**Background**

We are a service company that sends lifting gear and crews to scrap yards, steelworks and docks, and we build our own field equipment. Our customers' cranes offer one hook and one electric cable, with no closing ropes and no hydraulic supply. We need an electro-hydraulic orange peel grab that hangs from such a crane and picks up bulky, tangled steel scrap.

**Goals**

- Hold 2 m³ of scrap at up to 3 t/m³, a payload of 6 t.
- Press with at least 15 kN at each tooth when closed.
- Close in 14 s and open in 9 s when empty.
- Grip uneven heaps firmly all round.
- Keep its grip when the power fails.
- Keep its oil, and keep pumping, when it lies over at up to 60°.
- Let a yard crew change wearing joints, hoses and the power unit with hand tools and the crane.
- Offer fixing points for guards, which some sites will add later.

**Constraints**

- The crane lifts 10 t, grab and load together.
- It hangs in the crane's master link to EN 1677-4, from 26 mm bar with 100 mm inside width up to 36 mm bar.
- Supply: 400 V three-phase, fused at 63 A, with 24 V control cores. Motor rating 25.5 kW at 40% duty.
- Working pressure 160 bar, to suit our test benches.
- Over everything: 2.65 m across when closed, 4.3 m across when open, 3.2 m high.
- Outdoor work in rain and dust, at up to 40 °C.
- About 30 a year. It is a middle-priced product: sturdy and repairable, without luxury.
- We have welding, machining, plate and paint shops, and regular suppliers of castings, forgings, heat treatment, plating, mouldings, gears, hydraulics and electrical gear.

---

## What the scrap and the crane ask

Two cubic metres at 3 t/m³ is 6 t, so a full bowl is also a full load. The 10 t hook leaves 4 t for the grab. A force of 15 kN at a tooth 1.65 m below its hinge needs 24.8 kN m per tine.

Drivers also drop grabs. My harshest case is three times the grab's weight on one closed tooth: 3,900 kg × 9.81 × 3 = 115 kN.

## Gripping a tangled heap

1. **One cylinder per tine.** A single central cylinder with links needs fewer seals, but one tine stopped by a girder then stops them all. Cylinders on a common pressure let each tine close until its own load stops it.

2. **Seven tines.** With six, the gap between liners at the widest level is about 660 mm; with seven it is about 520 mm. Eight would narrow it further, but at this hinge radius the neighbouring lug would block a hinge pin from being drawn.

3. **A linkage sized for the closed end.** The hinges lie at radius 650 mm and the upper cylinder pins at 550 mm. The lower pins sit 455 mm from the hinge. A stroke of 370 mm, from 880 to 1,250 mm between pins, swings the tine 60°. The lever is shortest when closed, at 236 mm. A 100 mm bore at 160 bar pushes 125.7 kN, which gives 29.6 kN m. A 90 mm bore would give 24.0 kN m and miss the target.

4. **Rods up, with the oil passing through them.** With the rods down, their chrome would work in the scrap. With the rods up and ports on the barrels, the hoses would have to follow the full stroke. So both hoses end at the rod's head, which only swings 14.4°. One way runs down a 14 mm tube inside the 60 mm rod, the other through the hollow around it.
   - Buckling, taking the whole 1,250 mm as rod: π² × 210,000 × 585,000 / 1,250² = 776 kN, six times the thrust.
   - In the drop case the rod pulls 115 × 0.62 / 0.236 = 302 kN. At the thread relief, 1,082 mm², that is 279 MPa in S355, under its yield of 355 MPa.

5. **Box tines with cast points.** Two 15 mm side plates, 154 mm apart over their outsides, are closed by a 15 mm back and a 20 mm liner. The box is about 240 mm deep at the belly, and its width narrows to 64 mm at the tooth. The liner widens to 340 mm, propped by a cast gusset on each side. The tooth is cast 42CrMo4. Only its last 45 mm is hardened, so the root stays weldable. In the drop case the tine isn't strong enough yet: 200 mm behind the tooth, 36 kN m on about 97 cm³ gives 370 MPa, so sides and back must be thickened there.

6. **Pins that can be greased and drawn.** Each tine turns on two bronze bushes on a 70 mm pin. The cylinder eyes bear 125.7 kN over 50 × 37 mm, or 68 MPa, so they get case-hardened steel bushes. Each pin has a flat on its head that locks in a collar, a grease nipple, and an end plate with two screws.

## Oil, motor and rain in one drum

7. **The body is the tank.** A separate can would lose volume and put an air gap in the heat's way. The shell is 15 mm plate, 940 mm across, on a 20 mm floor, and holds 228 l below a bolted deck. As the tines open, the rods push 7.3 l of oil back and squeeze the air from 42 l to 35 l, which raises it by about 0.2 bar. The breather seals to 0.35 bar, enough for lying over while the oil is cold.

8. **Motor above the deck, pump in the oil.** The upright IEC 180 motor gives 167 N m at 1,460 rpm. A 71 cm³ pump at 160 bar asks for 71 × 16 / 2π = 181 N m, so it carries a power regulator that trims the flow. The pump delivers 99 l/min at low pressure.

9. **Windows for air, and drains for what they let in.** The motor needs air, so each bay has a window. Two holes just above the deck's seat let the rain out.

10. **Check valves hold the load.** An open-centre valve unloads the pump, and twin pilot-operated check valves lock both lines. Two DN19 ring lines under the lid feed fourteen DN8 hoses.

11. **A low fork for the crane's link.** A tall shackle would add height. Instead, a turning sleeve sits on a pin 105 mm above the lid. It is 95 mm across, for a link 100 mm wide inside. The pin is the same as in the tine hinges. Fourteen M20 bolts hold the lid.

12. **Guard bosses from the start.** Each cylinder ear carries a boss with a 28 mm hole, so guards need no welding on site.

## Making thirty a year

- Plate up to 25 mm: laser cut, then rolled or bent where needed. This volume pays for no stamping or forging dies.
- Lugs, ears, cylinder eyes and fork cheeks: flame cut from thick plate.
- Hinge bores: line bored or reamed after welding, which pulls them out of line.
- Teeth and liner gussets: investment cast, since both taper in every direction.
- Pins: turned 42CrMo4, induction hardened and ground.
- Rods: S355 tube, ground and hard chromed. Barrels: drawn S355 tube, honed.
- Valve block: C45, milled and drilled.
- Bought: motor, pump, coupling, bell housing, valves, filter, seals, hoses, fittings and power inlet.

## Assembly and yard service

1. Weld, bore and paint the body and the tines.
2. Build the cylinders, and build the power unit on its deck.
3. Fit the shell unions, then lower the unit onto two guide pins and bolt it down.
4. Hang the ring-line tees on the unions and connect the power inlet.
5. Hang the tines, then pin the cylinders.
6. Connect the hoses, fill, bleed and grease.
7. Bolt on the lid, read the working pressure and lift a test load.

For service, the lid and the tees come off, the leads are disconnected at the inlet, the deck is unbolted, and the unit lifts out by three eye bolts. The 840 mm deck passes the union ends with 15 mm to spare all round. Hatches reach the return filter and the suction strainer.

## Check against the brief

- **2 m³:** met. Taken as a round bowl, the liners hold about 1.4 m³ below their widest level. The rest needs about 210 mm of the 640 mm up to the floor.
- **10 t on the hook with 6 t of load:** not met yet. At 3,900 kg the total is 9.9 t. With full oil it may come nearer 4.1 t, which makes 10.1 t, and any excess comes off the payload, so the first grab is weighed full. To carry the whole 6 t, at least 100 kg, plus whatever the check valves added at the cylinders and the thicker tine ends weigh, must come out of the 15 mm plate of shell and tines before release, and their strength be worked out afresh.
- **15 kN per tooth:** met, about 18 kN closed before friction, which may take 16%, and more when open.
- **14 s and 9 s:** met by flow. Closing takes 20.3 l at 99 l/min, or 12.3 s; opening takes 13.0 l, or 7.9 s. Under load the regulator slows it.
- **Uneven heaps:** met, since each tine stops by itself.
- **Grip without power:** met while the hoses are whole. The check valves sit in the body, so a burst closing hose releases the tines. Nobody may stand below. Before release, each cylinder needs its own pilot-operated check valve with a relief, fixed straight to the closing port in the rod's head, where room for it has still to be found.
- **60° of tilt:** to be tested, for oil pick-up and for the breather. From 40 °C, 31 K swells the oil by about 5 l, and 42 / 30 × 344 / 313 = 1.54 bar absolute opens the breather, so it needs a valve that shuts when tilted.
- **Yard service:** met for pins, hoses and the power unit. The bushes are pressed in, so changing them in the yard with a screw puller is to be tested.
- **Guard points:** met.
- **Master link:** met. The sleeve fits the 100 mm width, and 57 mm below it passes 36 mm bar. When the grab lies over at 60°, the largest link comes close to the bridges between the fork's cheeks, so that pose is to be tested.
- **Supply, 25.5 kW and 160 bar:** met in running; the motor draws 48.5 A. Its starting current must be checked against the fuse, and a soft starter asked for if it is too high.
- **Size:** met, at 2.38 m closed, 3.86 m open over the tines' backs, and 2.83 m high.
- **40 °C:** to be tested. An estimated 2.8 kW of loss over 90 W/K warms the oil by 31 K, to about 71 °C. The motor's air in the drum gets hotter than the usual 40 °C limit, so its maker must confirm the rating.
- **Rain and dust:** met for rain, with motor IP55, junction box IP66 and inlet IP67; dust on the motor's fins is to be tested.
- **30 a year:** met by the processes chosen. **Middle price:** not costed; parts and hours must be added up before release.

Four more points stay open. Loose pieces shorter than the 520 mm gaps can fall out, so the ground under the grab's path must be fenced off while it works, which the customers have still to agree. The rods are bare until guards are fitted, so each site must be asked whether it needs them from the first day. The branch hoses bend to an estimated 91 mm where 85 mm is allowed, so the bends must be measured through the full swing and the lengths set by them. The check valves still to be added at the cylinders will take room from the closing hoses, whose bends must be worked out again with the valves in place. The model does not have these changes yet: it still has check valves only in the body, closing hoses run without valves at the cylinders, the full 15 mm plate in shell and tines, no thicker behind the teeth, and a breather without a tilt valve.

design.py (build123d, millimetres) builds the pieces and their assembly, and ends with product, the parts list, where each made piece names the folder of its shop programs. Its other words: bodies: what moves as one, the first standing still; joins: how the copies of a body hold; joints: a tree, each at 0 in the pose drawn; stops: copies that meet at the end of a range; loops: pins that close a linkage; cables: drawn only; order: each copy with the way it comes from, and how far; show: about six seconds of the product at work; stands: false if it is held, hung or bolted down; mounted: what a wall, door or bench holds; carries: the load of its use; yearly: how many are made in a year; spec: the ratings, loads, sizes and flows of such a product; drives: what moves each axis; tools: tool points with their payload. Part 1 of 3:

FILE: design.py
"""Electro-hydraulic orange peel grab: seven tines, 2 m3, 25.5 kW, 160 bar."""

from math import acos, asin, atan2, cos, degrees, dist, hypot, radians, sin, sqrt, tan

from build123d import *


# Axes. Radii count from the body's axis, heights from the underside of its floor.
TINES = 7
PITCH = 360 / TINES
HINGE_R, HINGE_Z = 650, 123
EAR_PIN_R, EAR_PIN_Z = 550, 1010
CRANK, PIN_SPAN = 455, 1250  # from the lower cylinder pin to the hinge, and to the upper pin when closed
STROKE, SWING = 370, 60
SEAM = 0.15  # fit-up gap of a weld
RING_GAP, RING_NIBS, NIB_W = 1.5, 6, 20

# Body; below the deck it is the oil tank
FLOOR_R, FLOOR_T = 530, 20
SHELL_R, SHELL_T, SHELL_TOP = 470, 15, 1075
SHELL_SEAM = 3  # the tine behind whose ribs the shell's seam lies
SILL_Z, WINDOW_CORNER = 520, 6
TALL_WINDOW, SMALL_WINDOW = (110, 290), (100, 102)
TALL_BAY, INLET_BAY = 6, 3
UNION_Z, UNION_HOLE = (1000, 920), 18  # opening line, closing line
FLANGE_R, FLANGE_T = 545, 25
LUG_IN, LUG_T, LUG_NOSE, LUG_TOP, LUG_CORNER_R, LUG_HEEL_R = 110, 55, 85, 260, 660, 500
LUG_OUT = LUG_IN + LUG_T
LUG_BEVEL = degrees(asin((LUG_IN + LUG_T / 2) / SHELL_R))
RING_T, RING_CORNER_R, BAY_PLATE_Z, BAY_PLATE_R = 15, 625, 45, 600
RING_JOINT = 145  # the base ring is in segments, which take up the shell's girth; each joint lies on a lug and under a rib
RIB_T, RIB_FOOT, RIB_HEAD = 15, (620, 150), (572, 74)  # radius and offset of the outer corners
CLEVIS, EAR_T, EAR_FOOT_Z, EAR_FOOT_R, EAR_NOSE, EAR_SHOULDER_R = 77, 30, 870, 580, 45, 560
GUARD_HOLE, GUARD_BORE, GUARD_SPIGOT, GUARD_D, GUARD_H = (142, -8), 28, 44, 58, 16  # from the upper pin
INLET_Z, INLET_OPENING, INLET_PAD, INLET_PAD_T, INLET_SCREWS = 770, (60, 90), (130, 140), 15, (106, 114)
HOOD_ANGLE, HOOD_T, HOOD_R, HOOD_TOP, HOOD_HEEL, HOOD_FOOT, HOOD_SLOPE = 10, 10, 605, 850, 690, 520, 50  # round the inlet and its plug
OIL_Z = 385  # the level of 228 l, with the tines open
TANK_BOSS_D, TANK_BOSS_SPIGOT, TANK_BOSS_H, TANK_BOSS_SLOPE, TANK_BOSS_WELL = 100, 60, 20, 10, (46, 16)  # drain plug and level glass lie sunk in its well
DRAIN_AT = (0, 130)  # clear of the pump
EARTH_Z, EARTH_THREAD, EARTH_LUG = 650, 8, (16, 2, 18, 20)  # lug: width, thickness, reach, height

# Lid and suspension
LID_R, LID_T, LID_BOLTS, LID_BOLT_R, LID_BOLT_L = 515, 20, 14, 485, 45
LID_Z = SHELL_TOP + FLANGE_T + LID_T
FORK_PIN_H, FORK_NOSE, FORK_HALF = 105, 75, 115
GUSSET_L, GUSSET_H, GUSSET_TOE, GUSSET_T, GUSSET_Y, BRIDGE_H = 265, 85, 15, 25, 102, 30  # a master link passes over the bridges at 60 deg
SLEEVE_D, SLEEVE_WAIST, SLEEVE_LAND, SLEEVE_L, SLEEVE_BORE = 95, 86, 20, 219, 70.2  # for EN 1677-4 master links A26 (10 t, 100 inside) to A36
TETHER_R, TETHER_H, TETHER_NOSE, TETHER_HOLE, TETHER_T = 440, 35, 30, 25, 15
LID_HATCH = (-230, -265)  # over the return filter, through which the tank is also filled
HATCH_D, COVER_D, COVER_T, COVER_SCREW_R, COVER_SCREWS, COVER_RING, COVER_GROOVE = 140, 204, 10, 88, 6, (150, 4), (5, 3.1)  # in lid and deck alike
COVER_GROOVE_D = COVER_RING[0] + 2 * COVER_RING[1]

# Tine, from its hinge: x outward, y up
ROOT_R, SIDE_T, CHEEK_T = 120, 15, 12
BACK_CENTRE, BACK_R, BACK_TAIL, BACK_TAIL_L = (-330, -666), 867, 19, 455
INNER_CENTRE, INNER_R, INNER_TAIL = (-392, -767), 700, 25
TAPER_L, TAPER, TAPER_BEND_R, TAPER_K = 700, 3.7, 45, 0.43
CHEEK_ROOT_R, CHEEK_END, CHEEK_END_R = 112, (192, -185), 114
LINER_T, LINER_ROOT_L, BELLY = 20, 150, 8
LINER_TIP_W, LINER_BELLY_W, LINER_ROOT_W = 68, 340, 210
BACK_T, BACK_INSET, BACK_TOP = 15, 3, 17
DIAPHRAGM_T, DIAPHRAGM_ANGLES, DIAPHRAGM_PLAY, SNIPE, CLOSURE_SLOPE = 10, (-10, -42), 3, 12, 15
TUBE_D, TUBE_L = 146, 212
WEEP_HOLE, WEEP_AT = 18, 130  # lets rain out of the box
TOOTH = ((0, 64, 0, 70), (55, 56, 0, 64), (134, 18, 36, 50))  # along, width, from and to above the back's line
TOOTH_BEVEL = 10  # cast round its root; the weld to liner, sides and back fills it flush
TOOTH_HARD_L = 45  # its hardened point, clear of that weld's heat
SPUR_BASE, SPUR_OUT, SPUR_H, SPUR_LAND = 140, 100, 84, 8

HINGE_PIN = dict(d=70, grip=2 * LUG_OUT, head=80, flat=36, head_t=12, collar=104, plate=86, plate_t=10, screw=12, screw_l=30, spread=40, grease=133, end_play=3.5)
RAM_PIN = dict(d=50, grip=2 * CLEVIS, head=60, flat=26, head_t=10, collar=86, plate=66, plate_t=8, screw=8, screw_l=20, spread=28, grease=CLEVIS, end_play=2)
PIN_PLAY, GREASE_HOLE, NIPPLE_THREAD = 0.1, 6, (16, 1.5)
HINGE_BUSH, EYE_BUSH = (70, 85, 70), (50, 60, 45)  # bore, seat, length
PRESS, BUSH_OVERSIZE = 0.09, 0.15  # pressing closes a bush by 0.08, which leaves 0.17 on its pin
GREASE_GROOVE = (6, 1.5)
BUSH_FLANGE = (105, 3)  # takes the side thrust of a tine
BOSS_D, BOSS_SPIGOT, BOSS_L = 92, 70, 53

# Cylinder, along its axis from the upper pin
BORE, BARREL_D, ROD_D, ROD_BORE = 100, 115, 60, 32
EYE_T = 45
ROD_EYE, BASE_EYE = (50, 110, 66), (58, 78, 84)  # nose radius, length, width at the foot
COLLAR_W, COLLAR_T = 76, 20
NECK_L, NECK_SPIGOT, NECK_SPIGOT_D, PORT_Z, PORT_FLAT, PORT_FLAT_L = 85, 8, 36, 45, 28, 30
PORT_THREAD, PORT_DEPTH, PORT_DRILL_DEPTH = (16, 1.5), 12.5, 16  # ISO 9974-1 port
FEED_D, FEED_BORE, FEED_SOCKET, SIDE_WAY_D, SIDE_WAY_Y, CROSS_WAY_D = 14, 10, 15, 6.5, 12, 8
FEED_LEAD, FEED_GUIDE, PISTON_LEAD = (0.9, 2.5), (33, 10), 1.5  # the tube's chamfer, the bush that centres it in the rod's end, the cone in the piston
GLAND_HEAD, GLAND_L, GLAND_BORE, GLAND_THREAD, GLAND_THREAD_L = 20, 80, 60.4, (105, 2), 24
WIPER_GROOVE, ROD_SEAL_GROOVE, ROD_GUIDE_GROOVE = (2, 4, 68), (15, 10, 70), (32, 20, 63)  # start, width, diameter
WIPER_MOUTH, WIPER_H = 66, 7  # the lip stands out of the gland
GLAND_RING_GROOVE, BACK_UP_T, GLAND_POCKET = (64, 6.6, 93.4), 1.5, (20, 70)
PISTON_D, PISTON_L, PISTON_POCKET, ROD_THREAD, ROD_THREAD_L = 99.6, 60, 44, (52, 2), 38
PISTON_GUIDE_GROOVES, PISTON_SEAL_GROOVE, FEED_RING_GROOVE = ((7, 12, 97), (41, 12, 97)), (26, 8, 85), (50, 3.1, 18.1)
SPANNER_HOLE, SPANNER_DEPTH, GLAND_SPANNER_R, PISTON_SPANNER_R = 8, 8, 46, 36
BASE_T, BASE_SPIGOT, RELIEF_W, CROSS_HOLE_BACK = 32, 13, 5, 11
ROD_BEVEL, BARREL_BEVEL = (11, 5), 6.5  # both are welded right through, onto the spigot as backing, and dressed flush
HEAD_BEVEL = 12
LOCK_SCREW, LOCK_Z = (8, 20), 13  # under the first guide band
NECK_Z = ROD_EYE[1] + COLLAR_T
ROD_Z = NECK_Z + NECK_L
BASE_Z = PIN_SPAN - BASE_EYE[1] - BASE_T - BASE_SPIGOT
PISTON_Z = BASE_Z - STROKE - PISTON_L
GLAND_Z = PISTON_Z - GLAND_L
BARREL_Z = GLAND_Z + GLAND_HEAD
BARREL_L = BASE_Z + BASE_SPIGOT - BARREL_Z
ROD_L = PISTON_Z + ROD_THREAD_L - ROD_Z
FEED_Z = ROD_Z + NECK_SPIGOT - FEED_SOCKET
FEED_L = PISTON_Z + PISTON_L - 2 - FEED_Z

# Power unit; x points at the tall window
DECK_TOP, DECK_T, DECK_R, DECK_HOLE = 470, 15, 420, 250
GASKET_T, GASKET_W, SPACER_T = 4, 9, 3  # the bolts clamp a steel spacer, which holds the squeeze to a quarter
DECK_RING_R, DECK_RING_T = 370, 25
TANK_SCREWS, TANK_SCREW_R, TANK_THREAD_DEPTH, TANK_DRILL_DEPTH = 14, 402, 15, 19
TANK_SEAT_Z = DECK_TOP - DECK_T - SPACER_T
SCUPPER_Z, SCUPPER_BAYS = TANK_SEAT_Z + 14, (2, 4)  # holes in the shell let out the rain that the windows let in
GUIDE_PIN, GUIDE_DEPTH, GUIDE_MOUTH, GUIDE_BAYS = (10, 45), 16, 20, (1, 4)  # unevenly spaced: the deck fits one way only
DECK_HATCH, EYE_BOLT_R, EYE_BOLT_ANGLES = (-282, 0), 345, (55, 150, 285)
MOTOR_FLANGE, MOTOR_FLANGE_T, MOTOR_SPIGOT, MOTOR_BOLT_R, MOTOR_SHAFT, MOTOR_KEY = 350, 15, 250, 150, (48, 110), (14, 9, 90)  # IEC 180 B5
MOTOR_L, MOTOR_D, MOTOR_FINS = 555, 356, 40
PUMP_SPIGOT, PUMP_BOLT_Y, PUMP_FLANGE_T, PUMP_SHAFT, PUMP_KEY = 127, 90.5, 20, (32, 56), (10, 8, 40)  # ISO 3019-1 127-2
PUMP_L, PUMP_HALF, PUMP_PORT_Z = 240, 85, -180
BELL_L, BELL_FLANGE_T = 195, 20
HUB_D, HUB_L, JAW_GAP, SET_SCREW_Z = 95, 50, 26, 25
MOTOR_Z = DECK_TOP + SPACER_T + BELL_FLANGE_T
PUMP_Z = MOTOR_Z - BELL_L
SPIDER_Z = PUMP_Z + PUMP_SHAFT[1] + 1
BLOCK, BLOCK_R, BLOCK_SCREWS = (200, 140, 125), 265, (170, 114)
P_RING, DRAIN_RING, RING_GROOVE = (48, 3), (20, 3), (4, 2.3)  # O-rings under the block; width and depth of their grooves
# ISO 4401-07, as the standard gives it: from the first screw, with y running down the drawing
FACE_SCREWS, FACE_SMALL_SCREWS, FACE_PINS = (101.6, 69.9), ((34.1, -1.6), (50, 71.5)), ((76.6, 0), (18.3, 69.9))
FACE_PORTS = {"P": (50, 14.3), "A": (34.1, 55.6), "B": (65.9, 55.6), "T": (18.3, 14.3)}
VALVE_Y, VALVE_PORT_D = 10, 17.5
LINE_Z, RETURN_Z, GALLERY_D, MAIN_THREAD, MAIN_DEPTH = 78, 38, 19, (27, 2), 17  # ISO 9974-1 ports
RELIEF_X, RELIEF_THREAD, RELIEF_CHAMBER, RELIEF_SEAT, RELIEF_NOSE = 55, (20, 1.5), 34, 12, 45  # its nose ends short of the gallery; its side drains to the tank
DRAIN_WAY_D, DRAIN_Y, GAUGE_Z = 14, -45, 104
CHECK, VALVE, VALVE_CLAMP, PILOT, SOLENOID_X, PLUG_H = (144, 92, 80), (144, 92, 95), 40, (66, 46, 50), 68, 25
FILTER_R, FILTER_TURN, FILTER_HOLE, FILTER_SCREW_Y, FILTER_HALF = 300, 10, 90, 68, 55
BREATHER_AT, BREATHER_THREAD, STANDPIPE_H = (60, 225), (24, 1.5), 450
SWITCH_AT, SWITCH_THREAD, FLOAT_Z = (-70, 195), (20, 1.5), 220  # close to the axis, where the level changes least with tilt
BOX_AT, BOX, BOX_SCREW_X = (-240, -170), (110, 80, 60), 66
BRANCH_END, MAIN_END = dict(flats=22, sleeve=20, length=46, way=8), dict(flats=32, sleeve=34, length=70, way=16)
BRANCH_HOSE, MAIN_HOSE = 14, 28  # EN 857 2SC: DN8 bends to R85, DN19 to R200
BRANCH_SLACK = (40, 70)  # opening and closing hose: a straight run into the rod's port, which the rod's swing takes up
ELBOW_START, ELBOW_R, ELBOW_TUBE, ELBOW_SLEEVE = 30, 35, 22, 45
PORT_STUD, MAIN_STUD, NIPPLE_STUD, GAUGE_STUD = 12, 16, 8, 10
UNION_STUD, UNION_NUT, SWIVEL_DEPTH = 35, (24, 8), 9  # ISO 8434-1 10L bulkhead union
# The two ring lines are hoses from tee to tee; each tee hangs on its union by a swivel nut
LINE_R, TEE_ARM, TEE_REACH, TEE_THREAD, TEE_FLATS, FEED_LEAN = 405, 35, 95, (30, 2), 36, 30  # ISO 8434-1 22L
LINE_STARTS = ((0, 1), (5, -1))  # opening and closing line: the bay at which it is fed, and its way round

LOW = (Align.CENTER, Align.CENTER, Align.MIN)
HIGH = (Align.CENTER, Align.CENTER, Align.MAX)


def polar(centre, radius, angle):
    return centre[0] + radius * cos(radians(angle)), centre[1] + radius * sin(radians(angle))


def bearing(a, b):
    return degrees(atan2(b[1] - a[1], b[0] - a[0]))


def tangent(a, ra, b, rb):
    """The direction of the radii to the line that touches two circles on the left of the way from a to b."""
    return bearing(a, b) + degrees(acos((ra - rb) / dist(a, b)))


def ray_to_circle(start, angle, centre, radius):
    """How far a ray runs to the first point of a circle."""
    off, reach = radians(bearing(start, centre) - angle), dist(start, centre)
    half = sqrt(radius**2 - (reach * sin(off)) ** 2)
    return reach * cos(off) + (half if reach < radius else -half)


# The closed linkage, and the places on the tine that follow from it
EAR_PIN = (EAR_PIN_R - HINGE_R, EAR_PIN_Z - HINGE_Z)
EYE_PIN = polar((0, 0), CRANK, bearing((0, 0), EAR_PIN) - degrees(acos((CRANK**2 + hypot(*EAR_PIN) ** 2 - PIN_SPAN**2) / (2 * CRANK * hypot(*EAR_PIN)))))
RAM_LEAN = bearing(EAR_PIN, EYE_PIN) + 90
ROOT_ANGLE = bearing(INNER_CENTRE, (0, 0)) - degrees(acos((INNER_R + ROOT_R) / hypot(*INNER_CENTRE)))
TIP = polar(polar(BACK_CENTRE, BACK_R, BACK_TAIL - 90), -BACK_TAIL_L, BACK_TAIL)
BODY_Z = -HINGE_Z - polar(TIP, -TOOTH[1][0], BACK_TAIL)[1]  # the closed teeth lie on z = 0
SIDE_GAP = 2 * (CLEVIS - SIDE_T)
TAPER_LEG = (TAPER_L - (TAPER_BEND_R + SIDE_T) * sin(radians(TAPER)) - SEAM) / cos(radians(TAPER)) + TOOTH_BEVEL * tan(radians(TAPER))
TOOTH_HEEL = polar(TIP, TOOTH[0][3] - TOOTH_BEVEL, BACK_TAIL + 90)  # the edge of its root that the liner butts on
LINER_TAIL_L = dist(TOOTH_HEEL, INNER_CENTRE) * cos(radians(bearing(TOOTH_HEEL, INNER_CENTRE) - INNER_TAIL)) - SEAM
CLOSURE_START = polar(BACK_CENTRE, BACK_R - BACK_INSET, BACK_TOP + degrees(SEAM / BACK_R))
CLOSURE_L = int(ray_to_circle(CLOSURE_START, 180 - CLOSURE_SLOPE, INNER_CENTRE, INNER_R))
RIB_LEAN = degrees(atan2(RIB_FOOT[1] - RIB_HEAD[1], EAR_FOOT_Z - LUG_TOP - RING_T))

# Rolled plates: outer radius, straight at the tip, arc, straight at the root; widths along the flat
LINER = dict(t=LINER_T, radius=INNER_R - SEAM, tail=LINER_TAIL_L, arc=ROOT_ANGLE + 90 - INNER_TAIL, root=LINER_ROOT_L)
BACK = dict(t=BACK_T, radius=BACK_R - BACK_INSET, tail=BACK_TAIL_L - SEAM, arc=BACK_TOP + 90 - BACK_TAIL, root=0)


def flat_length(plate, angle):
    return plate["tail"] + radians(angle) * (plate["radius"] - plate["t"] / 2)


LINER["widths"] = ((0, LINER_TIP_W), (flat_length(LINER, BELLY + 90 - INNER_TAIL), LINER_BELLY_W), (flat_length(LINER, LINER["arc"]) + LINER_ROOT_L, LINER_ROOT_W))
BACK["widths"] = (
    (0, SIDE_GAP - 2 * SEAM - 2 * TAPER_L * tan(radians(TAPER))),
    (flat_length(BACK, degrees(asin((TAPER_L - BACK_TAIL_L) / (BACK["radius"] - BACK_T)))), SIDE_GAP - 2 * SEAM),
    (flat_length(BACK, BACK["arc"]), SIDE_GAP - 2 * SEAM),
)


# ---------------------------------------------------------------- sketches that several pieces share


def half_section(*points):
    """A turned piece's outline (radius, z), ready to revolve about Z."""
    with BuildSketch(Plane.XZ) as section:
        with BuildLine():
            Polyline(*points, close=True)
        make_face()
    return section.sketch


def ring_section(bore, outside, z0, z1, edge=0.0):
    a, b = bore / 2, outside / 2
    if not edge:
        return half_section((a, z0), (b, z0), (b, z1), (a, z1))
    return half_section((a + edge, z0), (b - edge, z0), (b, z0 + edge), (b, z1 - edge), (b - edge, z1), (a + edge, z1), (a, z1 - edge), (a, z0 + edge))


def groove_section(groove, open_to):
    start, width, diameter = groove
    return ring_section(min(diameter, open_to), max(diameter, open_to), start, start + width)


def pin_bore(d, length):
    """With a lead-in at each mouth."""
    return half_section((0, 0), (d / 2 + 1, 0), (d / 2, 1), (d / 2, length - 1), (d / 2 + 1, length), (0, length))


def annulus(bore, outside):
    with BuildSketch() as ring:
        Circle(outside / 2)
        Circle(bore / 2, mode=Mode.SUBTRACT)
    return ring.sketch


def nosed_outline(corners, centre, radius):
    """Corners in anticlockwise order, closed from the last round a nose to the first."""
    leave = polar(centre, radius, tangent(centre, radius, corners[-1], 0))
    arrive = polar(centre, radius, tangent(corners[0], 0, centre, radius))
    with BuildSketch() as plate:
        with BuildLine():
            Polyline(arrive, *corners, leave)
            TangentArc(leave, arrive, tangent=(leave[0] - corners[-1][0], leave[1] - corners[-1][1]))
        make_face()
    return plate.sketch


def bolt_circle(radius, count, start=0.0):
    return [polar((0, 0), radius, start + i * 360 / count) for i in range(count)]


def corners(size, centre=(0, 0)):
    return [(centre[0] + sx * size[0] / 2, centre[1] + sy * size[1] / 2) for sx, sy in ((1, 1), (-1, 1), (-1, -1), (1, -1))]


def strip_outline(plane, t, radius, tail, arc, root, **_):
    """A plate seen on edge: a straight along x, a bend to the left, a second straight."""
    centre = (tail, radius)
    outer, inner = ([polar(centre, r, a - 90) for a in (0, arc / 2, arc)] for r in (radius, radius - t))
    with BuildSketch(plane) as edge:
        with BuildLine():
            Polyline(inner[0], (0, t), (0, 0), outer[0])
            ThreePointArc(*outer)
            ThreePointArc(*inner)
            Polyline(outer[2], *([polar(outer[2], root, arc), polar(inner[2], root, arc)] if root else []), inner[2])
        make_face()
    return edge.sketch


def rolled_sections(plate):
    """Lists of sections across a rolled plate, one for each stretch of its edge."""
    t, mid, tail, widths = plate["t"], plate["radius"] - plate["t"] / 2, plate["tail"], plate["widths"]
    arc_end = flat_length(plate, plate["arc"])

    def section(s):
        (s0, w0), (s1, w1) = widths[:2] if s <= widths[1][0] else widths[1:]
        turn = degrees(min(max(s - tail, 0), arc_end - tail) / mid)
        x, z = polar(polar((tail, plate["radius"]), mid, turn - 90), min(s - tail, 0) + max(s - arc_end, 0), turn)
        with BuildSketch(Plane((x, 0, z), x_dir=(0, 1, 0), z_dir=(cos(radians(turn)), 0, sin(radians(turn))))) as across:
            Rectangle(w0 + (w1 - w0) * (s - s0) / (s1 - s0), t + 4)
        return across.sketch

    stops = sorted({-1, tail, widths[1][0], *([arc_end] if plate["root"] else []), widths[2][0] + 1})
    return [[section(a + (b - a) * i / steps) for i in range(steps + 1)] for a, b in zip(stops, stops[1:]) for steps in [8 if tail <= a < arc_end else 1]]


# ---------------------------------------------------------------- body


def make_floor():
    with BuildPart() as floor:
        Cylinder(FLOOR_R, FLOOR_T, align=LOW)
        with Locations(DRAIN_AT):
            Hole(TANK_BOSS_SPIGOT / 2 + SEAM)
    return floor.part


def shell_openings():
    """Angle from the seam, sill and size of each window."""
    angle = lambda bay: (bay + 0.5 - SHELL_SEAM) % TINES * PITCH
    windows = [(angle(bay), SILL_Z, TALL_WINDOW if bay == TALL_BAY else SMALL_WINDOW) for bay in range(TINES)]
    return [*windows, (angle(INLET_BAY), INLET_Z - INLET_OPENING[1] / 2, INLET_OPENING)]


def window_sections(angle, sill, size):
    sections = []
    for reach in (SHELL_R - 2 * SHELL_T, SHELL_R + 1):
        plane = Plane((*polar((0, 0), reach, angle), sill + size[1] / 2 - FLOOR_T), x_dir=(*polar((0, 0), 1, angle + 90), 0), z_dir=(*polar((0, 0), 1, angle), 0))
        with BuildSketch(plane) as window:
            RectangleRounded(2 * reach * tan(size[0] / 2 / (SHELL_R - SHELL_T / 2)), size[1], WINDOW_CORNER)
        sections.append(window.sketch)
    return sections


EARTH_ANGLE, *SCUPPER_ANGLES = ((k + 0.5 - SHELL_SEAM) * PITCH for k in (INLET_BAY, *SCUPPER_BAYS))


def make_shell():
    with BuildPart() as shell:
        extrude(annulus(2 * (SHELL_R - SHELL_T), 2 * SHELL_R), SHELL_TOP - FLOOR_T)
        for opening in shell_openings():
            loft(window_sections(*opening), mode=Mode.SUBTRACT)
        with PolarLocations(SHELL_R, TINES, PITCH / 2):
            with Locations(*[(0, 0, z - FLOOR_T) for z in UNION_Z]):
                Cylinder(UNION_HOLE / 2, 4 * SHELL_T, rotation=(0, 90, 0), mode=Mode.SUBTRACT)
        with Locations(Rot(0, 0, EARTH_ANGLE) * Pos(SHELL_R, 0, EARTH_Z - FLOOR_T)):
            Cylinder(EARTH_THREAD / 2, 4 * SHELL_T, rotation=(0, 90, 0), mode=Mode.SUBTRACT)  # M8
        with Locations(*[Rot(0, 0, angle) * Pos(SHELL_R, 0, SCUPPER_Z - FLOOR_T) for angle in SCUPPER_ANGLES]):
            Cylinder(WEEP_HOLE / 2, 4 * SHELL_T, rotation=(0, 90, 0), mode=Mode.SUBTRACT)
        with Locations(Rot(0, 0, EARTH_ANGLE) * Pos(SHELL_R, 0, OIL_Z - FLOOR_T)):
            Cylinder(TANK_BOSS_SPIGOT / 2 + SEAM, 4 * SHELL_T, rotation=(0, 90, 0), mode=Mode.SUBTRACT)
    return shell.part


LID_HOLES = bolt_circle(LID_BOLT_R, LID_BOLTS, PITCH / 4)
TANK_HOLES = bolt_circle(TANK_SCREW_R, TANK_SCREWS, PITCH / 4)
GUIDE_HOLES = [polar((0, 0), TANK_SCREW_R, k * PITCH) for k in GUIDE_BAYS]
MOTOR_HOLES = bolt_circle(MOTOR_BOLT_R, 4, 45)


def cover_holes(centre):
    return [polar(centre, COVER_SCREW_R, (i + 0.5) * 360 / COVER_SCREWS) for i in range(COVER_SCREWS)]


def make_top_flange():
    with BuildPart() as flange:
        extrude(annulus(2 * (SHELL_R - SHELL_T), 2 * FLANGE_R), FLANGE_T)
        with Locations(*LID_HOLES):
            Hole(20 / 2)  # M20
    return flange.part


def make_base_ring():
    """One segment; x lies along the middle of its tine."""
    at = lambda k, r, offset: polar(polar((0, 0), r, k * PITCH), offset, k * PITCH + 90)
    with BuildPart() as ring:
        with BuildSketch():
            Polygon(
                at(-1, SHELL_R - 70, RING_JOINT + SEAM), at(-1, RING_CORNER_R, RING_JOINT + SEAM), at(-1, RING_CORNER_R, LUG_OUT),
                at(0, RING_CORNER_R, -LUG_OUT), at(0, RING_CORNER_R, RING_JOINT), at(0, SHELL_R - 70, RING_JOINT), align=None,
            )
            Circle(SHELL_R + SEAM, mode=Mode.SUBTRACT)
        extrude(amount=RING_T)
    return ring.part


def make_deck_ring():
    with BuildPart() as ring:
        with BuildSketch():
            add(annulus(2 * DECK_RING_R, 2 * (SHELL_R - SHELL_T - RING_GAP)))
            with PolarLocations(SHELL_R - SHELL_T - SEAM, RING_NIBS):
                Rectangle(NIB_W, NIB_W, align=(Align.MAX, Align.CENTER))
        extrude(amount=DECK_RING_T)
        with Locations(*[(*hole, DECK_RING_T) for hole in TANK_HOLES]):
            Hole(10 / 2, TANK_THREAD_DEPTH)  # M10
            Hole(8.5 / 2, TANK_DRILL_DEPTH)
        with Locations(*[(*hole, DECK_RING_T) for hole in GUIDE_HOLES]):
            Hole(GUIDE_PIN[0] / 2, GUIDE_DEPTH)
    return ring.part


def make_bay_plate():
    """Between the lugs of two tines; x lies along the middle of the bay."""
    edge = lambda r, side: polar(polar((0, 0), r, side * PITCH / 2), LUG_OUT + SEAM, side * (PITCH / 2 - 90))
    with BuildPart() as plate:
        with BuildSketch():
            Polygon(edge(SHELL_R - 70, -1), edge(BAY_PLATE_R, -1), edge(BAY_PLATE_R, 1), edge(SHELL_R - 70, 1), align=None)
            Circle(SHELL_R + SEAM, mode=Mode.SUBTRACT)
        extrude(amount=RING_T)
    return plate.part


def lug_root(offset):
    """The radius at which a lug's bevel, which lies on the shell, has this offset."""
    return (SHELL_R + SEAM / 2 - offset * sin(radians(LUG_BEVEL))) / cos(radians(LUG_BEVEL))


def lug_outline(root_r):
    top, bottom, root = LUG_TOP - HINGE_Z, FLOOR_T - HINGE_Z, root_r - HINGE_R
    return nosed_outline([(LUG_CORNER_R - HINGE_R, top), (root, top), (root, bottom), (LUG_HEEL_R - HINGE_R, bottom)], (0, 0), LUG_NOSE)


def make_hinge_lug_right():
    """About the pin, z from its outer face to the tine."""
    with BuildPart() as lug:
        extrude(lug_outline(lug_root(LUG_OUT) - 5), LUG_T)
        split(bisect_by=Plane((lug_root(LUG_OUT) - HINGE_R, 0, 0), z_dir=(cos(radians(LUG_BEVEL)), 0, -sin(radians(LUG_BEVEL)))))
        revolve(pin_bore(HINGE_PIN["d"], LUG_T), mode=Mode.SUBTRACT)
    return lug.part


def make_hinge_lug_left():
    with BuildPart() as lug:
        add(make_hinge_lug_right())
        mirror(about=Plane.XY, mode=Mode.REPLACE)
    return lug.part


def make_rib():
    """x is the radius, y runs up the leaning plate from its foot."""
    height = (EAR_FOOT_Z - LUG_TOP - RING_T - RIB_T * sin(radians(RIB_LEAN))) / cos(radians(RIB_LEAN))
    on_shell = lambda y: (sqrt((SHELL_R + SEAM / 3) ** 2 - (RIB_FOOT[1] - RIB_T * cos(radians(RIB_LEAN)) - y * sin(radians(RIB_LEAN))) ** 2), y)
    with BuildPart() as rib:
        with BuildSketch():
            with BuildLine():
                Polyline(on_shell(0), (RIB_FOOT[0], 0), (RIB_HEAD[0], height), on_shell(height))
                ThreePointArc(on_shell(height), on_shell(height / 2), on_shell(0))
            make_face()
        extrude(amount=RIB_T)
    return rib.part


def make_ear():
    """About the upper cylinder pin; the outer hole is for a cylinder guard."""
    root = sqrt(SHELL_R**2 - (CLEVIS - EAR_T) ** 2) - EAR_PIN_R
    top, foot = SHELL_TOP - EAR_PIN_Z, EAR_FOOT_Z - EAR_PIN_Z
    with BuildPart() as ear:
        extrude(nosed_outline([(EAR_SHOULDER_R - EAR_PIN_R, top), (root, top), (root, foot), (EAR_FOOT_R - EAR_PIN_R, foot)], GUARD_HOLE, EAR_NOSE), EAR_T)
        Hole(BOSS_SPIGOT / 2 + 0.5)
        with Locations(GUARD_HOLE):
            Hole(GUARD_SPIGOT / 2 + 0.5)
    return ear.part


def boss_profile(spigot, spigot_l, outside, length):
    return [(spigot / 2 - 1, 0), (spigot / 2, 1), (spigot / 2, spigot_l), (outside / 2, spigot_l), (outside / 2, length - 2), (outside / 2 - 2, length)]


def boss(bore, *sizes):
    length = sizes[-1]
    with BuildPart() as piece:
        revolve(half_section(*boss_profile(*sizes), (bore / 2 + 1, length), (bore / 2, length - 1), (bore / 2, 1), (bore / 2 + 1, 0)))
    return piece.part


EAR_BOSS = (RAM_PIN["d"], BOSS_SPIGOT, EAR_T, BOSS_D, BOSS_L)
TINE_BOSS = (RAM_PIN["d"], BOSS_SPIGOT, SIDE_T, BOSS_D, BOSS_L)
GUARD_BOSS = (GUARD_BORE, GUARD_SPIGOT, EAR_T, GUARD_D, EAR_T + GUARD_H)


def make_ear_boss():
    return boss(*EAR_BOSS)


def make_tine_boss():
    return boss(*TINE_BOSS)


def make_guard_boss():
    return boss(*GUARD_BOSS)


def make_inlet_pad():
    with BuildPart() as pad:
        with BuildSketch():
            RectangleRounded(*INLET_PAD, 10)
            RectangleRounded(*INLET_OPENING, WINDOW_CORNER, mode=Mode.SUBTRACT)
        extrude(amount=INLET_PAD_T)
        with Locations(*corners(INLET_SCREWS)):
            Hole(6 / 2)  # M6
    return pad.part


def make_hood_cheek():
    """x is the radius, y the height."""
    root = SHELL_R + SEAM / 2
    with BuildPart() as cheek:
        with BuildSketch():
            Polygon(
                (root, HOOD_HEEL), (root + HOOD_SLOPE, HOOD_FOOT), (HOOD_R - HOOD_SLOPE, HOOD_FOOT), (HOOD_R, HOOD_FOOT + HOOD_SLOPE), (HOOD_R, HOOD_TOP), (root, HOOD_TOP), align=None,
            )
        extrude(amount=HOOD_T)
    return cheek.part


def make_hood_roof():
    edge = lambda r, side: polar(polar((0, 0), r, side * HOOD_ANGLE), HOOD_T / 2, side * (HOOD_ANGLE + 90))
    with BuildPart() as roof:
        with BuildSketch():
            Polygon(edge(SHELL_R - 70, -1), edge(HOOD_R, -1), edge(HOOD_R, 1), edge(SHELL_R - 70, 1), align=None)
            Circle(SHELL_R + SEAM, mode=Mode.SUBTRACT)
        extrude(amount=HOOD_T)
    return roof.part


TANK_BOSS_L = FLOOR_T + TANK_BOSS_H
TANK_BOSS_SEAT = TANK_BOSS_L - TANK_BOSS_WELL[1]
TANK_BOSS_PROFILE = [
    (TANK_BOSS_SPIGOT / 2 - 1, 0), (TANK_BOSS_SPIGOT / 2, 1), (TANK_BOSS_SPIGOT / 2, FLOOR_T), (TANK_BOSS_D / 2, FLOOR_T),
    (TANK_BOSS_D / 2, TANK_BOSS_L - TANK_BOSS_SLOPE), (TANK_BOSS_D / 2 - TANK_BOSS_SLOPE, TANK_BOSS_L),
]


def make_drain_boss():
    """Under the floor for the drain plug, and on the back of the shell for the level glass."""
    with BuildPart() as piece:
        revolve(half_section((MAIN_THREAD[0] / 2, 0), *TANK_BOSS_PROFILE, (MAIN_THREAD[0] / 2, TANK_BOSS_L)))
        with Locations((0, 0, TANK_BOSS_L)):
            Hole(TANK_BOSS_WELL[0] / 2, TANK_BOSS_WELL[1])
    return piece.part


# ---------------------------------------------------------------- lid and suspension


def make_lid():
    with BuildPart() as lid:
        Cylinder(LID_R, LID_T, align=LOW)
        with Locations(*LID_HOLES):
            Hole(22 / 2)
        with Locations(LID_HATCH):
            Hole(HATCH_D / 2)
        with Locations(*cover_holes(LID_HATCH)):
            Hole(8 / 2)  # M8
    return lid.part


def make_hatch_cover():
    with BuildPart() as cover:
        Cylinder(COVER_D / 2, COVER_T, align=LOW)
        extrude(annulus(COVER_GROOVE_D - 2 * COVER_GROOVE[0], COVER_GROOVE_D), COVER_GROOVE[1], mode=Mode.SUBTRACT)
        with Locations(*cover_holes((0, 0))):
            Hole(9 / 2)
    return cover.part


def make_fork_cheek():
    foot, shoulder = -FORK_PIN_H, GUSSET_H - FORK_PIN_H
    with BuildPart() as cheek:
        extrude(nosed_outline([(-FORK_HALF, shoulder), (-FORK_HALF, foot), (FORK_HALF, foot), (FORK_HALF, shoulder)], (0, 0), FORK_NOSE), LUG_T)
        revolve(pin_bore(HINGE_PIN["d"], LUG_T), mode=Mode.SUBTRACT)
    return cheek.part


def make_lid_gusset():
    with BuildPart() as gusset:
        with BuildSketch():
            Polygon((0, 0), (GUSSET_L, 0), (GUSSET_L, GUSSET_TOE), (0, GUSSET_H), align=None)
        extrude(amount=GUSSET_T)
    return gusset.part


def make_fork_bridge():
    """Carries the gussets' moment across between the cheeks."""
    with BuildPart() as bridge:
        Box(2 * LUG_IN, BRIDGE_H, GUSSET_T, align=(Align.CENTER, Align.MIN, Align.MIN))
    return bridge.part


def make_tether_eye():
    with BuildPart() as eye:
        extrude(nosed_outline([(-TETHER_NOSE - 10, -TETHER_H), (TETHER_NOSE + 10, -TETHER_H)], (0, 0), TETHER_NOSE), TETHER_T)
        Hole(TETHER_HOLE / 2)
    return eye.part


SLEEVE_GROOVE = (HINGE_PIN["grease"] - LUG_T - GREASE_GROOVE[0] / 2, GREASE_GROOVE[0], SLEEVE_BORE + GREASE_GROOVE[1])


def make_hook_sleeve():
    """The crane's master link bears on its waist; it turns, greased, on the hardened pin. The bridges space the cheeks 1 wider than it."""
    r = SLEEVE_D / 2
    with BuildPart() as sleeve:
        revolve(ring_section(SLEEVE_BORE, SLEEVE_D, 0, SLEEVE_L, 1))
        with BuildSketch(Plane.XZ):
            with BuildLine():
                ThreePointArc((r, SLEEVE_LAND), (SLEEVE_WAIST / 2, SLEEVE_L / 2), (r, SLEEVE_L - SLEEVE_LAND))
                Polyline((r, SLEEVE_L - SLEEVE_LAND), (r + 1, SLEEVE_L / 2), (r, SLEEVE_LAND))
            make_face()
        revolve(mode=Mode.SUBTRACT)
        revolve(groove_section(SLEEVE_GROOVE, HINGE_PIN["d"]), mode=Mode.SUBTRACT)
    return sleeve.part


# ---------------------------------------------------------------- tine


def side_outline(past):
    """The side plate in the flat, ending so far past the root of the tooth."""
    nose_r, nose_end = BACK_R - dist(BACK_CENTRE, EYE_PIN), bearing(BACK_CENTRE, EYE_PIN)
    top = tangent((0, 0), ROOT_R, EYE_PIN, nose_r)
    arc = lambda centre, r, a, b: [polar(centre, r, angle) for angle in (a, (a + b) / 2, b)]
    root, nose = arc((0, 0), ROOT_R, ROOT_ANGLE + 180, top), arc(EYE_PIN, nose_r, top, nose_end)
    back, inner = arc(BACK_CENTRE, BACK_R, nose_end, BACK_TAIL - 90), arc(INNER_CENTRE, INNER_R, INNER_TAIL - 90, ROOT_ANGLE)
    back_end = polar(TIP, -past, BACK_TAIL)
    inner_tail = dist(back_end, inner[0]) * cos(radians(bearing(back_end, inner[0]) - BACK_TAIL)) / cos(radians(INNER_TAIL - BACK_TAIL))
    with BuildSketch() as side:
        with BuildLine():
            for points in (root, nose, back, inner):
                ThreePointArc(*points)
            Line(root[2], nose[0])
            Polyline(back[2], back_end, polar(inner[0], -inner_tail, INNER_TAIL), inner[0])
            Line(inner[2], root[0])
        make_face()
        Circle(TUBE_D / 2 + SEAM, mode=Mode.SUBTRACT)
        with Locations(EYE_PIN):
            Circle(BOSS_SPIGOT / 2 + SEAM, mode=Mode.SUBTRACT)
    return side.sketch


def make_side_plate_right():
    """About the hinge, z from its outer face inward; one shallow bend narrows the tine toward the tooth."""
    start = Vector(*polar(TIP, TAPER_L + BACK_R, BACK_TAIL))
    on_edge = Plane(start, x_dir=(*polar((0, 0), -1, BACK_TAIL), 0), z_dir=(*polar((0, 0), 1, BACK_TAIL + 90), 0))
    with BuildPart() as plate:
        extrude(side_outline(10), CLEVIS, dir=(0, 0, 1))
        extrude(strip_outline(on_edge, SIDE_T, TAPER_BEND_R + SIDE_T, BACK_R, TAPER, TAPER_LEG), 2 * BACK_R, both=True, mode=Mode.INTERSECT)
    return plate.part


def make_side_plate_left():
    with BuildPart() as plate:
        add(make_side_plate_right())
        mirror(about=Plane.XY, mode=Mode.REPLACE)
    return plate.part


def make_cheek_plate():
    way = bearing((0, 0), CHEEK_END)
    upper = tangent((0, 0), CHEEK_ROOT_R, CHEEK_END, CHEEK_END_R)
    root = [polar((0, 0), CHEEK_ROOT_R, a) for a in (upper, way + 180, 2 * way - upper)]
    end = [polar(CHEEK_END, CHEEK_END_R, a) for a in (2 * way - upper, way, upper)]
    with BuildPart() as cheek:
        with BuildSketch():
            with BuildLine():
                ThreePointArc(*root)
                Line(root[2], end[0])
                ThreePointArc(*end)
                Line(end[2], root[0])
            make_face()
            Circle(TUBE_D / 2 + SEAM, mode=Mode.SUBTRACT)
        extrude(amount=CHEEK_T, dir=(0, 0, 1))
    return cheek.part


def rolled(plate):
    """From its tip along x, curling up."""
    with BuildPart() as piece:
        for sections in rolled_sections(plate):
            loft(sections)
        extrude(strip_outline(Plane.XZ, **plate), LINER_BELLY_W, both=True, mode=Mode.INTERSECT)
    return piece.part


def make_liner():
    return rolled(LINER)


def make_back_plate():
    with BuildPart() as plate:
        add(rolled(BACK))
        with Locations((WEEP_AT, 0, BACK_T)):
            Hole(WEEP_HOLE / 2, BACK_T)
    return plate.part


def diaphragm(length):
    """Across the box; the cut corners clear the welds and vent it."""
    with BuildPart() as plate:
        with BuildSketch() as blank:
            Rectangle(length, SIDE_GAP, align=(Align.MIN, Align.CENTER))
            chamfer(blank.vertices().group_by(Axis.X)[-1], SNIPE)
        extrude(amount=DIAPHRAGM_T)
    return plate.part


def diaphragm_length(angle):
    return int(BACK["radius"] - BACK_T - ray_to_circle(BACK_CENTRE, angle, INNER_CENTRE, INNER_R)) - 2 * DIAPHRAGM_PLAY


def make_closure_plate():
    return diaphragm(CLOSURE_L)


def make_upper_diaphragm():
    return diaphragm(diaphragm_length(DIAPHRAGM_ANGLES[0]))


def make_lower_diaphragm():
    return diaphragm(diaphragm_length(DIAPHRAGM_ANGLES[1]))


def make_hinge_tube():
    with BuildPart() as tube:
        revolve(ring_section(HINGE_BUSH[1], TUBE_D, 0, TUBE_L, 1))
    return tube.part


def make_tooth():
    """z toward its point, y from the back to the liner."""
    _, width, low, high = TOOTH[0]
    root = ((0, width - 2 * TOOTH_BEVEL, low + TOOTH_BEVEL, high - TOOTH_BEVEL), (TOOTH_BEVEL, width, low, high))
    with BuildPart() as tooth:
        for along, width, low, high in (*root, *TOOTH[1:]):
            with BuildSketch(Plane.XY.offset(along)):
                with Locations((0, (low + high) / 2)):
                    RectangleRounded(width, high - low, 4)
        loft(ruled=True)
    return tooth.part


def make_liner_gusset():
    """Stands on the side plate and props the liner where it is widest; x away from the liner."""
    with BuildPart() as gusset:
        for z, base, out in ((0, SPUR_BASE, SPUR_OUT), (SPUR_H, 2 * SPUR_LAND, SPUR_LAND)):
            with BuildSketch(Plane.XY.offset(z)):
                Polygon((-SPUR_LAND, -base / 2), (SPUR_LAND / 4, -base / 2), (out, -SPUR_LAND / 4), (out, SPUR_LAND / 4), (SPUR_LAND / 4, base / 2), (-SPUR_LAND, base / 2), align=None)
        loft(ruled=True)
        with Locations((-INNER_R, 0, 0)):
            Cylinder(INNER_R, SPUR_H, rotation=(0, 0, 180), align=LOW, mode=Mode.SUBTRACT)
    return gusset.part


# ---------------------------------------------------------------- pins and bushes


def pin_profile(pin):
    r, head, end = (pin["d"] - PIN_PLAY) / 2, pin["head"] / 2, pin["grip"] + pin["end_play"]
    return [(head - 1, -pin["head_t"]), (head, 1 - pin["head_t"]), (head, 0), (r - 0.5, 0), (r - 0.5, 3), (r, 3), (r, end - 4), (r - 1.5, end)]


def grease_way(pin):
    return NIPPLE_THREAD[0] - NIPPLE_THREAD[1], pin["head_t"] + pin["grease"] + GREASE_HOLE


def pivot_pin(pin):
    """z from under its head; the flat keeps it from turning in its collar."""
    end, (way, deep) = pin["grip"] + pin["end_play"], grease_way(pin)
    with BuildPart() as piece:
        revolve(half_section((0, -pin["head_t"]), *pin_profile(pin), (0, end)))
        with Locations((-pin["flat"], 0, 0)):
            Box(pin["d"], pin["head"], pin["head_t"], align=(Align.MAX, Align.CENTER, Align.MAX), mode=Mode.SUBTRACT)
        with Locations(Pos(0, 0, -pin["head_t"]) * Rot(180, 0, 0)):
            Hole(way / 2, deep)
            Hole(NIPPLE_THREAD[0] / 2, 12)
        with Locations(Pos(0, 0, pin["grease"]) * Rot(0, -90, 0)):
            Cylinder(GREASE_HOLE / 2, pin["d"], align=LOW, mode=Mode.SUBTRACT)
        with Locations((0, pin["spread"] / 2, end), (0, -pin["spread"] / 2, end)):
            Hole(pin["screw"] / 2, 2 * pin["screw"])
            Hole(0.85 * pin["screw"] / 2, 2.5 * pin["screw"])
    return piece.part


def pin_collar(pin):
    with BuildSketch() as seat:
        Circle(pin["head"] / 2 + 0.5)
        split(bisect_by=Plane.YZ.offset(-pin["flat"] - 0.5))
    with BuildPart() as collar:
        Cylinder(pin["collar"] / 2, pin["head_t"], align=LOW)
        extrude(seat.sketch, pin["head_t"], mode=Mode.SUBTRACT)
    return collar.part


def end_plate(pin):
    with BuildPart() as plate:
        Cylinder(pin["plate"] / 2, pin["plate_t"], align=LOW)
        with Locations((0, pin["spread"] / 2), (0, -pin["spread"] / 2)):
            Hole(1.125 * pin["screw"] / 2)
    return plate.part


def make_hinge_pin():
    return pivot_pin(HINGE_PIN)


def make_cylinder_pin():
    return pivot_pin(RAM_PIN)


def make_hinge_pin_collar():
    return pin_collar(HINGE_PIN)


def make_cylinder_pin_collar():
    return pin_collar(RAM_PIN)


def make_hinge_end_plate():
    return end_plate(HINGE_PIN)


def make_cylinder_end_plate():
    return end_plate(RAM_PIN)


def bush_groove(bore, length):
    return (length - GREASE_GROOVE[0]) / 2, GREASE_GROOVE[0], bore + 2 * GREASE_GROOVE[1]


def make_hinge_bush():
    """Its flange, below z = 0, stops on the end of the hinge tube."""
    bore, seat, length = HINGE_BUSH
    inner, outer, rim, face = (bore + BUSH_OVERSIZE) / 2, (seat + PRESS) / 2, BUSH_FLANGE[0] / 2, -BUSH_FLANGE[1]
    with BuildPart() as piece:
        revolve(half_section(
            (inner + 1, face), (rim - 1, face), (rim, face + 1), (rim, 0), (outer, 0), (outer, length - 1), (outer - 1, length),
            (inner + 1, length), (inner, length - 1), (inner, face + 1),
        ))
        revolve(groove_section(bush_groove(bore, length), bore), mode=Mode.SUBTRACT)
    return piece.part


def make_eye_bush():
    """Case hardened and ground: it bears 68 MPa at working pressure."""
    bore, seat, length = EYE_BUSH
    with BuildPart() as piece:
        revolve(ring_section(bore + BUSH_OVERSIZE, seat + PRESS, 0, length, 1))
        revolve(groove_section(bush_groove(bore, length), bore), mode=Mode.SUBTRACT)
    return piece.part


# ---------------------------------------------------------------- cylinder; z runs away from the upper pin


def eye(nose, length, foot):
    with BuildPart() as piece:
        extrude(nosed_outline([(-foot / 2, -length), (foot / 2, -length)], (0, 0), nose), EYE_T)
        Hole(EYE_BUSH[1] / 2)
    return piece.part


def make_rod_eye():
    with BuildPart() as piece:
        add(eye(*ROD_EYE))
        chamfer(piece.edges().filter_by(Axis.Z).group_by(Axis.Y)[0], HEAD_BEVEL)
    return piece.part


def make_base_eye():
    return eye(*BASE_EYE)


def make_rod_collar():
    with BuildPart() as collar:
        with BuildSketch():
            RectangleRounded(COLLAR_W, COLLAR_W, 6)
        extrude(amount=COLLAR_T)
    return collar.part


NECK_END = NECK_L + NECK_SPIGOT
NECK_PROFILE = [
    (ROD_D / 2 - HEAD_BEVEL, 0), (ROD_D / 2, HEAD_BEVEL), (ROD_D / 2, NECK_L - ROD_BEVEL[1]), (ROD_D / 2 - ROD_BEVEL[0], NECK_L),
    (NECK_SPIGOT_D / 2 - 0.1, NECK_L), (NECK_SPIGOT_D / 2 - 0.1, NECK_END - 0.5), (NECK_SPIGOT_D / 2 - 0.6, NECK_END),
]
NECK_WAY_DEPTH = NECK_END - PORT_Z + CROSS_WAY_D / 2 + 1


def make_rod_neck():
    """The port on -y feeds the tube to the piston's far side; that on +y the hollow of the rod."""
    with BuildPart() as neck:
        revolve(half_section((0, 0), *NECK_PROFILE, (0, NECK_END)))
        with Locations((0, 0, NECK_END)):
            Hole(FEED_BORE / 2, NECK_WAY_DEPTH)
            Hole(FEED_D / 2 + 0.05, FEED_SOCKET)
        with Locations((0, SIDE_WAY_Y, NECK_END)):
            Hole(SIDE_WAY_D / 2, NECK_END - PORT_Z)
        with Locations(*[Pos(0, side * PORT_FLAT, PORT_Z) * Rot(-90 * side, 0, 0) for side in (1, -1)]):
            Box(ROD_D, PORT_FLAT_L, ROD_D, align=LOW, mode=Mode.SUBTRACT)
            Hole(PORT_THREAD[0] / 2, PORT_DEPTH)
            Hole((PORT_THREAD[0] - PORT_THREAD[1]) / 2, PORT_DRILL_DEPTH)
        with Locations(Pos(0, 0, PORT_Z) * Rot(90, 0, 0)):
            Cylinder(CROSS_WAY_D / 2, ROD_D / 2, align=LOW, mode=Mode.SUBTRACT)
    return neck.part


ROD_SHOULDER = ROD_L - ROD_THREAD_L
ROD_PROFILE = [
    (ROD_D / 2 - ROD_BEVEL[0], 0), (ROD_D / 2, ROD_BEVEL[1]), (ROD_D / 2, ROD_SHOULDER - 4), (ROD_D / 2 - 1.5, ROD_SHOULDER),
    (ROD_THREAD[0] / 2, ROD_SHOULDER), (ROD_THREAD[0] / 2, ROD_L - 1.5), (ROD_THREAD[0] / 2 - 1.5, ROD_L),
]
ROD_RELIEF = (ROD_THREAD[0] / 2 - 1.5, ROD_SHOULDER + RELIEF_W / 2 + 0.1)  # the lowest point of a round groove
ROD_SEATS = ((NECK_SPIGOT_D, NECK_SPIGOT + 1), FEED_GUIDE)  # diameter and depth, at the neck and at the piston

def make_rod():
    with BuildPart() as rod:
        revolve(half_section((ROD_BORE / 2, 0), *ROD_PROFILE, (ROD_BORE / 2, ROD_L)))
        with Locations((0, 0, ROD_RELIEF[1])):
            Torus(ROD_RELIEF[0] + RELIEF_W / 2, RELIEF_W / 2, mode=Mode.SUBTRACT)
        for end, (d, depth) in zip((Rot(180, 0, 0), Pos(0, 0, ROD_L)), ROD_SEATS):
            with Locations(end):
                CounterSinkHole(d / 2, d / 2 + 0.3, depth, 90)
        with Locations((0, 0, ROD_SHOULDER - CROSS_HOLE_BACK)):
            Cylinder(CROSS_WAY_D / 2, 2 * ROD_D, rotation=(0, 90, 0), mode=Mode.SUBTRACT)
    return rod.part


FEED_TIP = [(FEED_D / 2, FEED_L - FEED_LEAD[1]), (FEED_D / 2 - FEED_LEAD[0], FEED_L)]


def make_feed_tube():
    with BuildPart() as tube:
        revolve(half_section((FEED_BORE / 2, 0), (FEED_D / 2, 0), *FEED_TIP, (FEED_BORE / 2, FEED_L)))
    return tube.part


GUIDE_BORE, GUIDE_D = FEED_D + 0.15, FEED_GUIDE[0] + 0.05


def make_feed_tube_guide():
    """Pressed into the rod's end, out of sight; it holds the tube on the axis for the piston."""
    with BuildPart() as guide:
        revolve(ring_section(GUIDE_BORE, GUIDE_D, 0, FEED_GUIDE[1], 1))
    return guide.part


PISTON_HOLE = FEED_D + 0.2
PISTON_RELIEF = (PISTON_POCKET - RELIEF_W, RELIEF_W, ROD_THREAD[0] + 0.6)


def make_piston():
    with BuildPart() as piston:
        revolve(half_section((PISTON_HOLE / 2, 0), (PISTON_D / 2 - 1, 0), (PISTON_D / 2, 1), (PISTON_D / 2, PISTON_L - 1), (PISTON_D / 2 - 1, PISTON_L), (PISTON_HOLE / 2, PISTON_L)))
        Cylinder(ROD_THREAD[0] / 2, PISTON_POCKET, align=LOW, mode=Mode.SUBTRACT)
        with Locations((0, 0, PISTON_POCKET)):
            Cone(PISTON_HOLE / 2 + PISTON_LEAD, 0, (PISTON_HOLE / 2 + PISTON_LEAD) / tan(radians(30)), align=LOW, mode=Mode.SUBTRACT)
        for groove in (*PISTON_GUIDE_GROOVES, PISTON_SEAL_GROOVE):
            revolve(groove_section(groove, BORE), mode=Mode.SUBTRACT)
        for groove in (PISTON_RELIEF, FEED_RING_GROOVE):
            revolve(groove_section(groove, FEED_D), mode=Mode.SUBTRACT)
        with Locations((PISTON_SPANNER_R, 0, PISTON_L), (-PISTON_SPANNER_R, 0, PISTON_L)):
            Hole(SPANNER_HOLE / 2, SPANNER_DEPTH)
        with Locations(Pos(0, 0, LOCK_Z) * Rot(0, 90, 0)):
            Cylinder(LOCK_SCREW[0] / 2, BORE, align=LOW, mode=Mode.SUBTRACT)  # M8
    return piston.part


GLAND_THREAD_END = GLAND_HEAD + GLAND_THREAD_L
GLAND_PILOT = BORE - 0.1
GLAND_PROFILE = [
    (BARREL_D / 2 - 2, 0), (BARREL_D / 2, 2), (BARREL_D / 2, GLAND_HEAD), (GLAND_THREAD[0] / 2, GLAND_HEAD), (GLAND_THREAD[0] / 2, GLAND_THREAD_END - 1.5),
    (GLAND_PILOT / 2, GLAND_THREAD_END + 1), (GLAND_PILOT / 2, GLAND_L - 1), (GLAND_PILOT / 2 - 1, GLAND_L),
]
GLAND_RELIEF = (GLAND_HEAD, RELIEF_W, GLAND_THREAD[0] - 3)


def make_gland():
    pocket_z, pocket_r = GLAND_L - GLAND_POCKET[0], GLAND_POCKET[1] / 2
    with BuildPart() as gland:
        revolve(half_section((GLAND_BORE / 2, 0), *GLAND_PROFILE, (pocket_r, GLAND_L), (pocket_r, pocket_z), (GLAND_BORE / 2, pocket_z)))
        Cylinder(WIPER_MOUTH / 2, WIPER_GROOVE[0], align=LOW, mode=Mode.SUBTRACT)
        for groove in (WIPER_GROOVE, ROD_SEAL_GROOVE, ROD_GUIDE_GROOVE):
            revolve(groove_section(groove, ROD_D), mode=Mode.SUBTRACT)
        for groove in (GLAND_RELIEF, GLAND_RING_GROOVE):
            revolve(groove_section(groove, BARREL_D), mode=Mode.SUBTRACT)
        with Locations(*[Pos(side * GLAND_SPANNER_R, 0, 0) * Rot(180, 0, 0) for side in (1, -1)]):
            Hole(SPANNER_HOLE / 2, SPANNER_DEPTH)
    return gland.part


BARREL_RELIEF = (GLAND_THREAD_L + 2, RELIEF_W, GLAND_THREAD[0] + 0.6)
BARREL_THREAD_END, BARREL_LEAD = BARREL_RELIEF[0] + RELIEF_W, 5


def make_barrel():
    minor = (GLAND_THREAD[0] - GLAND_THREAD[1]) / 2
    with BuildPart() as barrel:
        revolve(half_section(
            (GLAND_THREAD[0] / 2, 0), (BARREL_D / 2, 0), (BARREL_D / 2, BARREL_L - BARREL_BEVEL), (BARREL_D / 2 - BARREL_BEVEL, BARREL_L), (BORE / 2, BARREL_L),
            (BORE / 2, BARREL_THREAD_END + BARREL_LEAD), (minor, BARREL_THREAD_END), (GLAND_THREAD[0] / 2, BARREL_THREAD_END),
        ))
        revolve(groove_section(BARREL_RELIEF, BORE + 4), mode=Mode.SUBTRACT)
    return barrel.part


BASE_L, BASE_POCKET = BASE_SPIGOT + BASE_T, (3, 50)
BASE_PROFILE = [(BORE / 2 - 1.1, 0), (BORE / 2 - 0.1, 1), (BORE / 2 - 0.1, BASE_SPIGOT), (BARREL_D / 2, BASE_SPIGOT), (BARREL_D / 2, BASE_L - 3), (BARREL_D / 2 - 3, BASE_L)]


def make_barrel_base():
    """Its recess lets the oil under the piston at the end of the stroke."""
    with BuildPart() as base:
        revolve(half_section((0, BASE_POCKET[0]), (BASE_POCKET[1] / 2, BASE_POCKET[0]), (BASE_POCKET[1] / 2, 0), *BASE_PROFILE, (0, BASE_L)))
    return base.part


def seal(groove, lip):
    """A bought ring that lies in this groove and reaches the diameter lip."""
    start, width, seat = groove
    way = 1 if lip > seat else -1
    with BuildPart() as ring:
        revolve(half_section((seat / 2, 0.5), (seat / 2, width - 0.5), (lip / 2 - way * 1.2, width - 0.5), (lip / 2, width * 0.6), (lip / 2, width * 0.4), (lip / 2 - way * 1.2, 0.5)))
    return ring.part


def rod_wiper():
    """From the gland's face; its heel lies in the groove."""
    start, width, seat = WIPER_GROOVE
    r, mouth, floor, tip = ROD_D / 2, WIPER_MOUTH / 2, start + width - 0.1, start + width - WIPER_H
    with BuildPart() as ring:
        revolve(half_section((r - 0.7, tip), (r + 0.4, tip), (mouth, 0), (mouth, start + 0.1), (seat / 2, start + 0.1), (seat / 2, floor), (r + 0.8, floor), (r + 0.8, start)))
    return ring.part


def guide_ring(groove, face):
    with BuildPart() as ring:
        revolve(ring_section(min(groove[2], face), max(groove[2], face), 0.1, groove[1] - 0.1))
    return ring.part


def o_ring(bore, cord):
    with BuildPart() as ring:
        Torus((bore + cord) / 2, cord / 2)
    return ring.part


# ---------------------------------------------------------------- power unit


def on_deck(point):
    """A point of the valve block's underside, on the deck."""
    return BLOCK_R - point[1], point[0]


def on_face(point):
    """A point of the valve's mounting face, on the block's top as seen from above."""
    return point[0] - FACE_SCREWS[0] / 2, VALVE_Y + FACE_SCREWS[1] / 2 - point[1]


VALVE_PORTS = {name: on_face(at) for name, at in FACE_PORTS.items()}
VALVE_SCREWS, VALVE_SMALL_SCREWS = corners(FACE_SCREWS, (0, VALVE_Y)), [*map(on_face, FACE_SMALL_SCREWS)]
RELIEF_DRAINS = [(side * RELIEF_X, DRAIN_Y) for side in (-1, 1)]
FILTER_AT = polar((0, 0), FILTER_R, bearing((0, 0), LID_HATCH) + PITCH / 2)
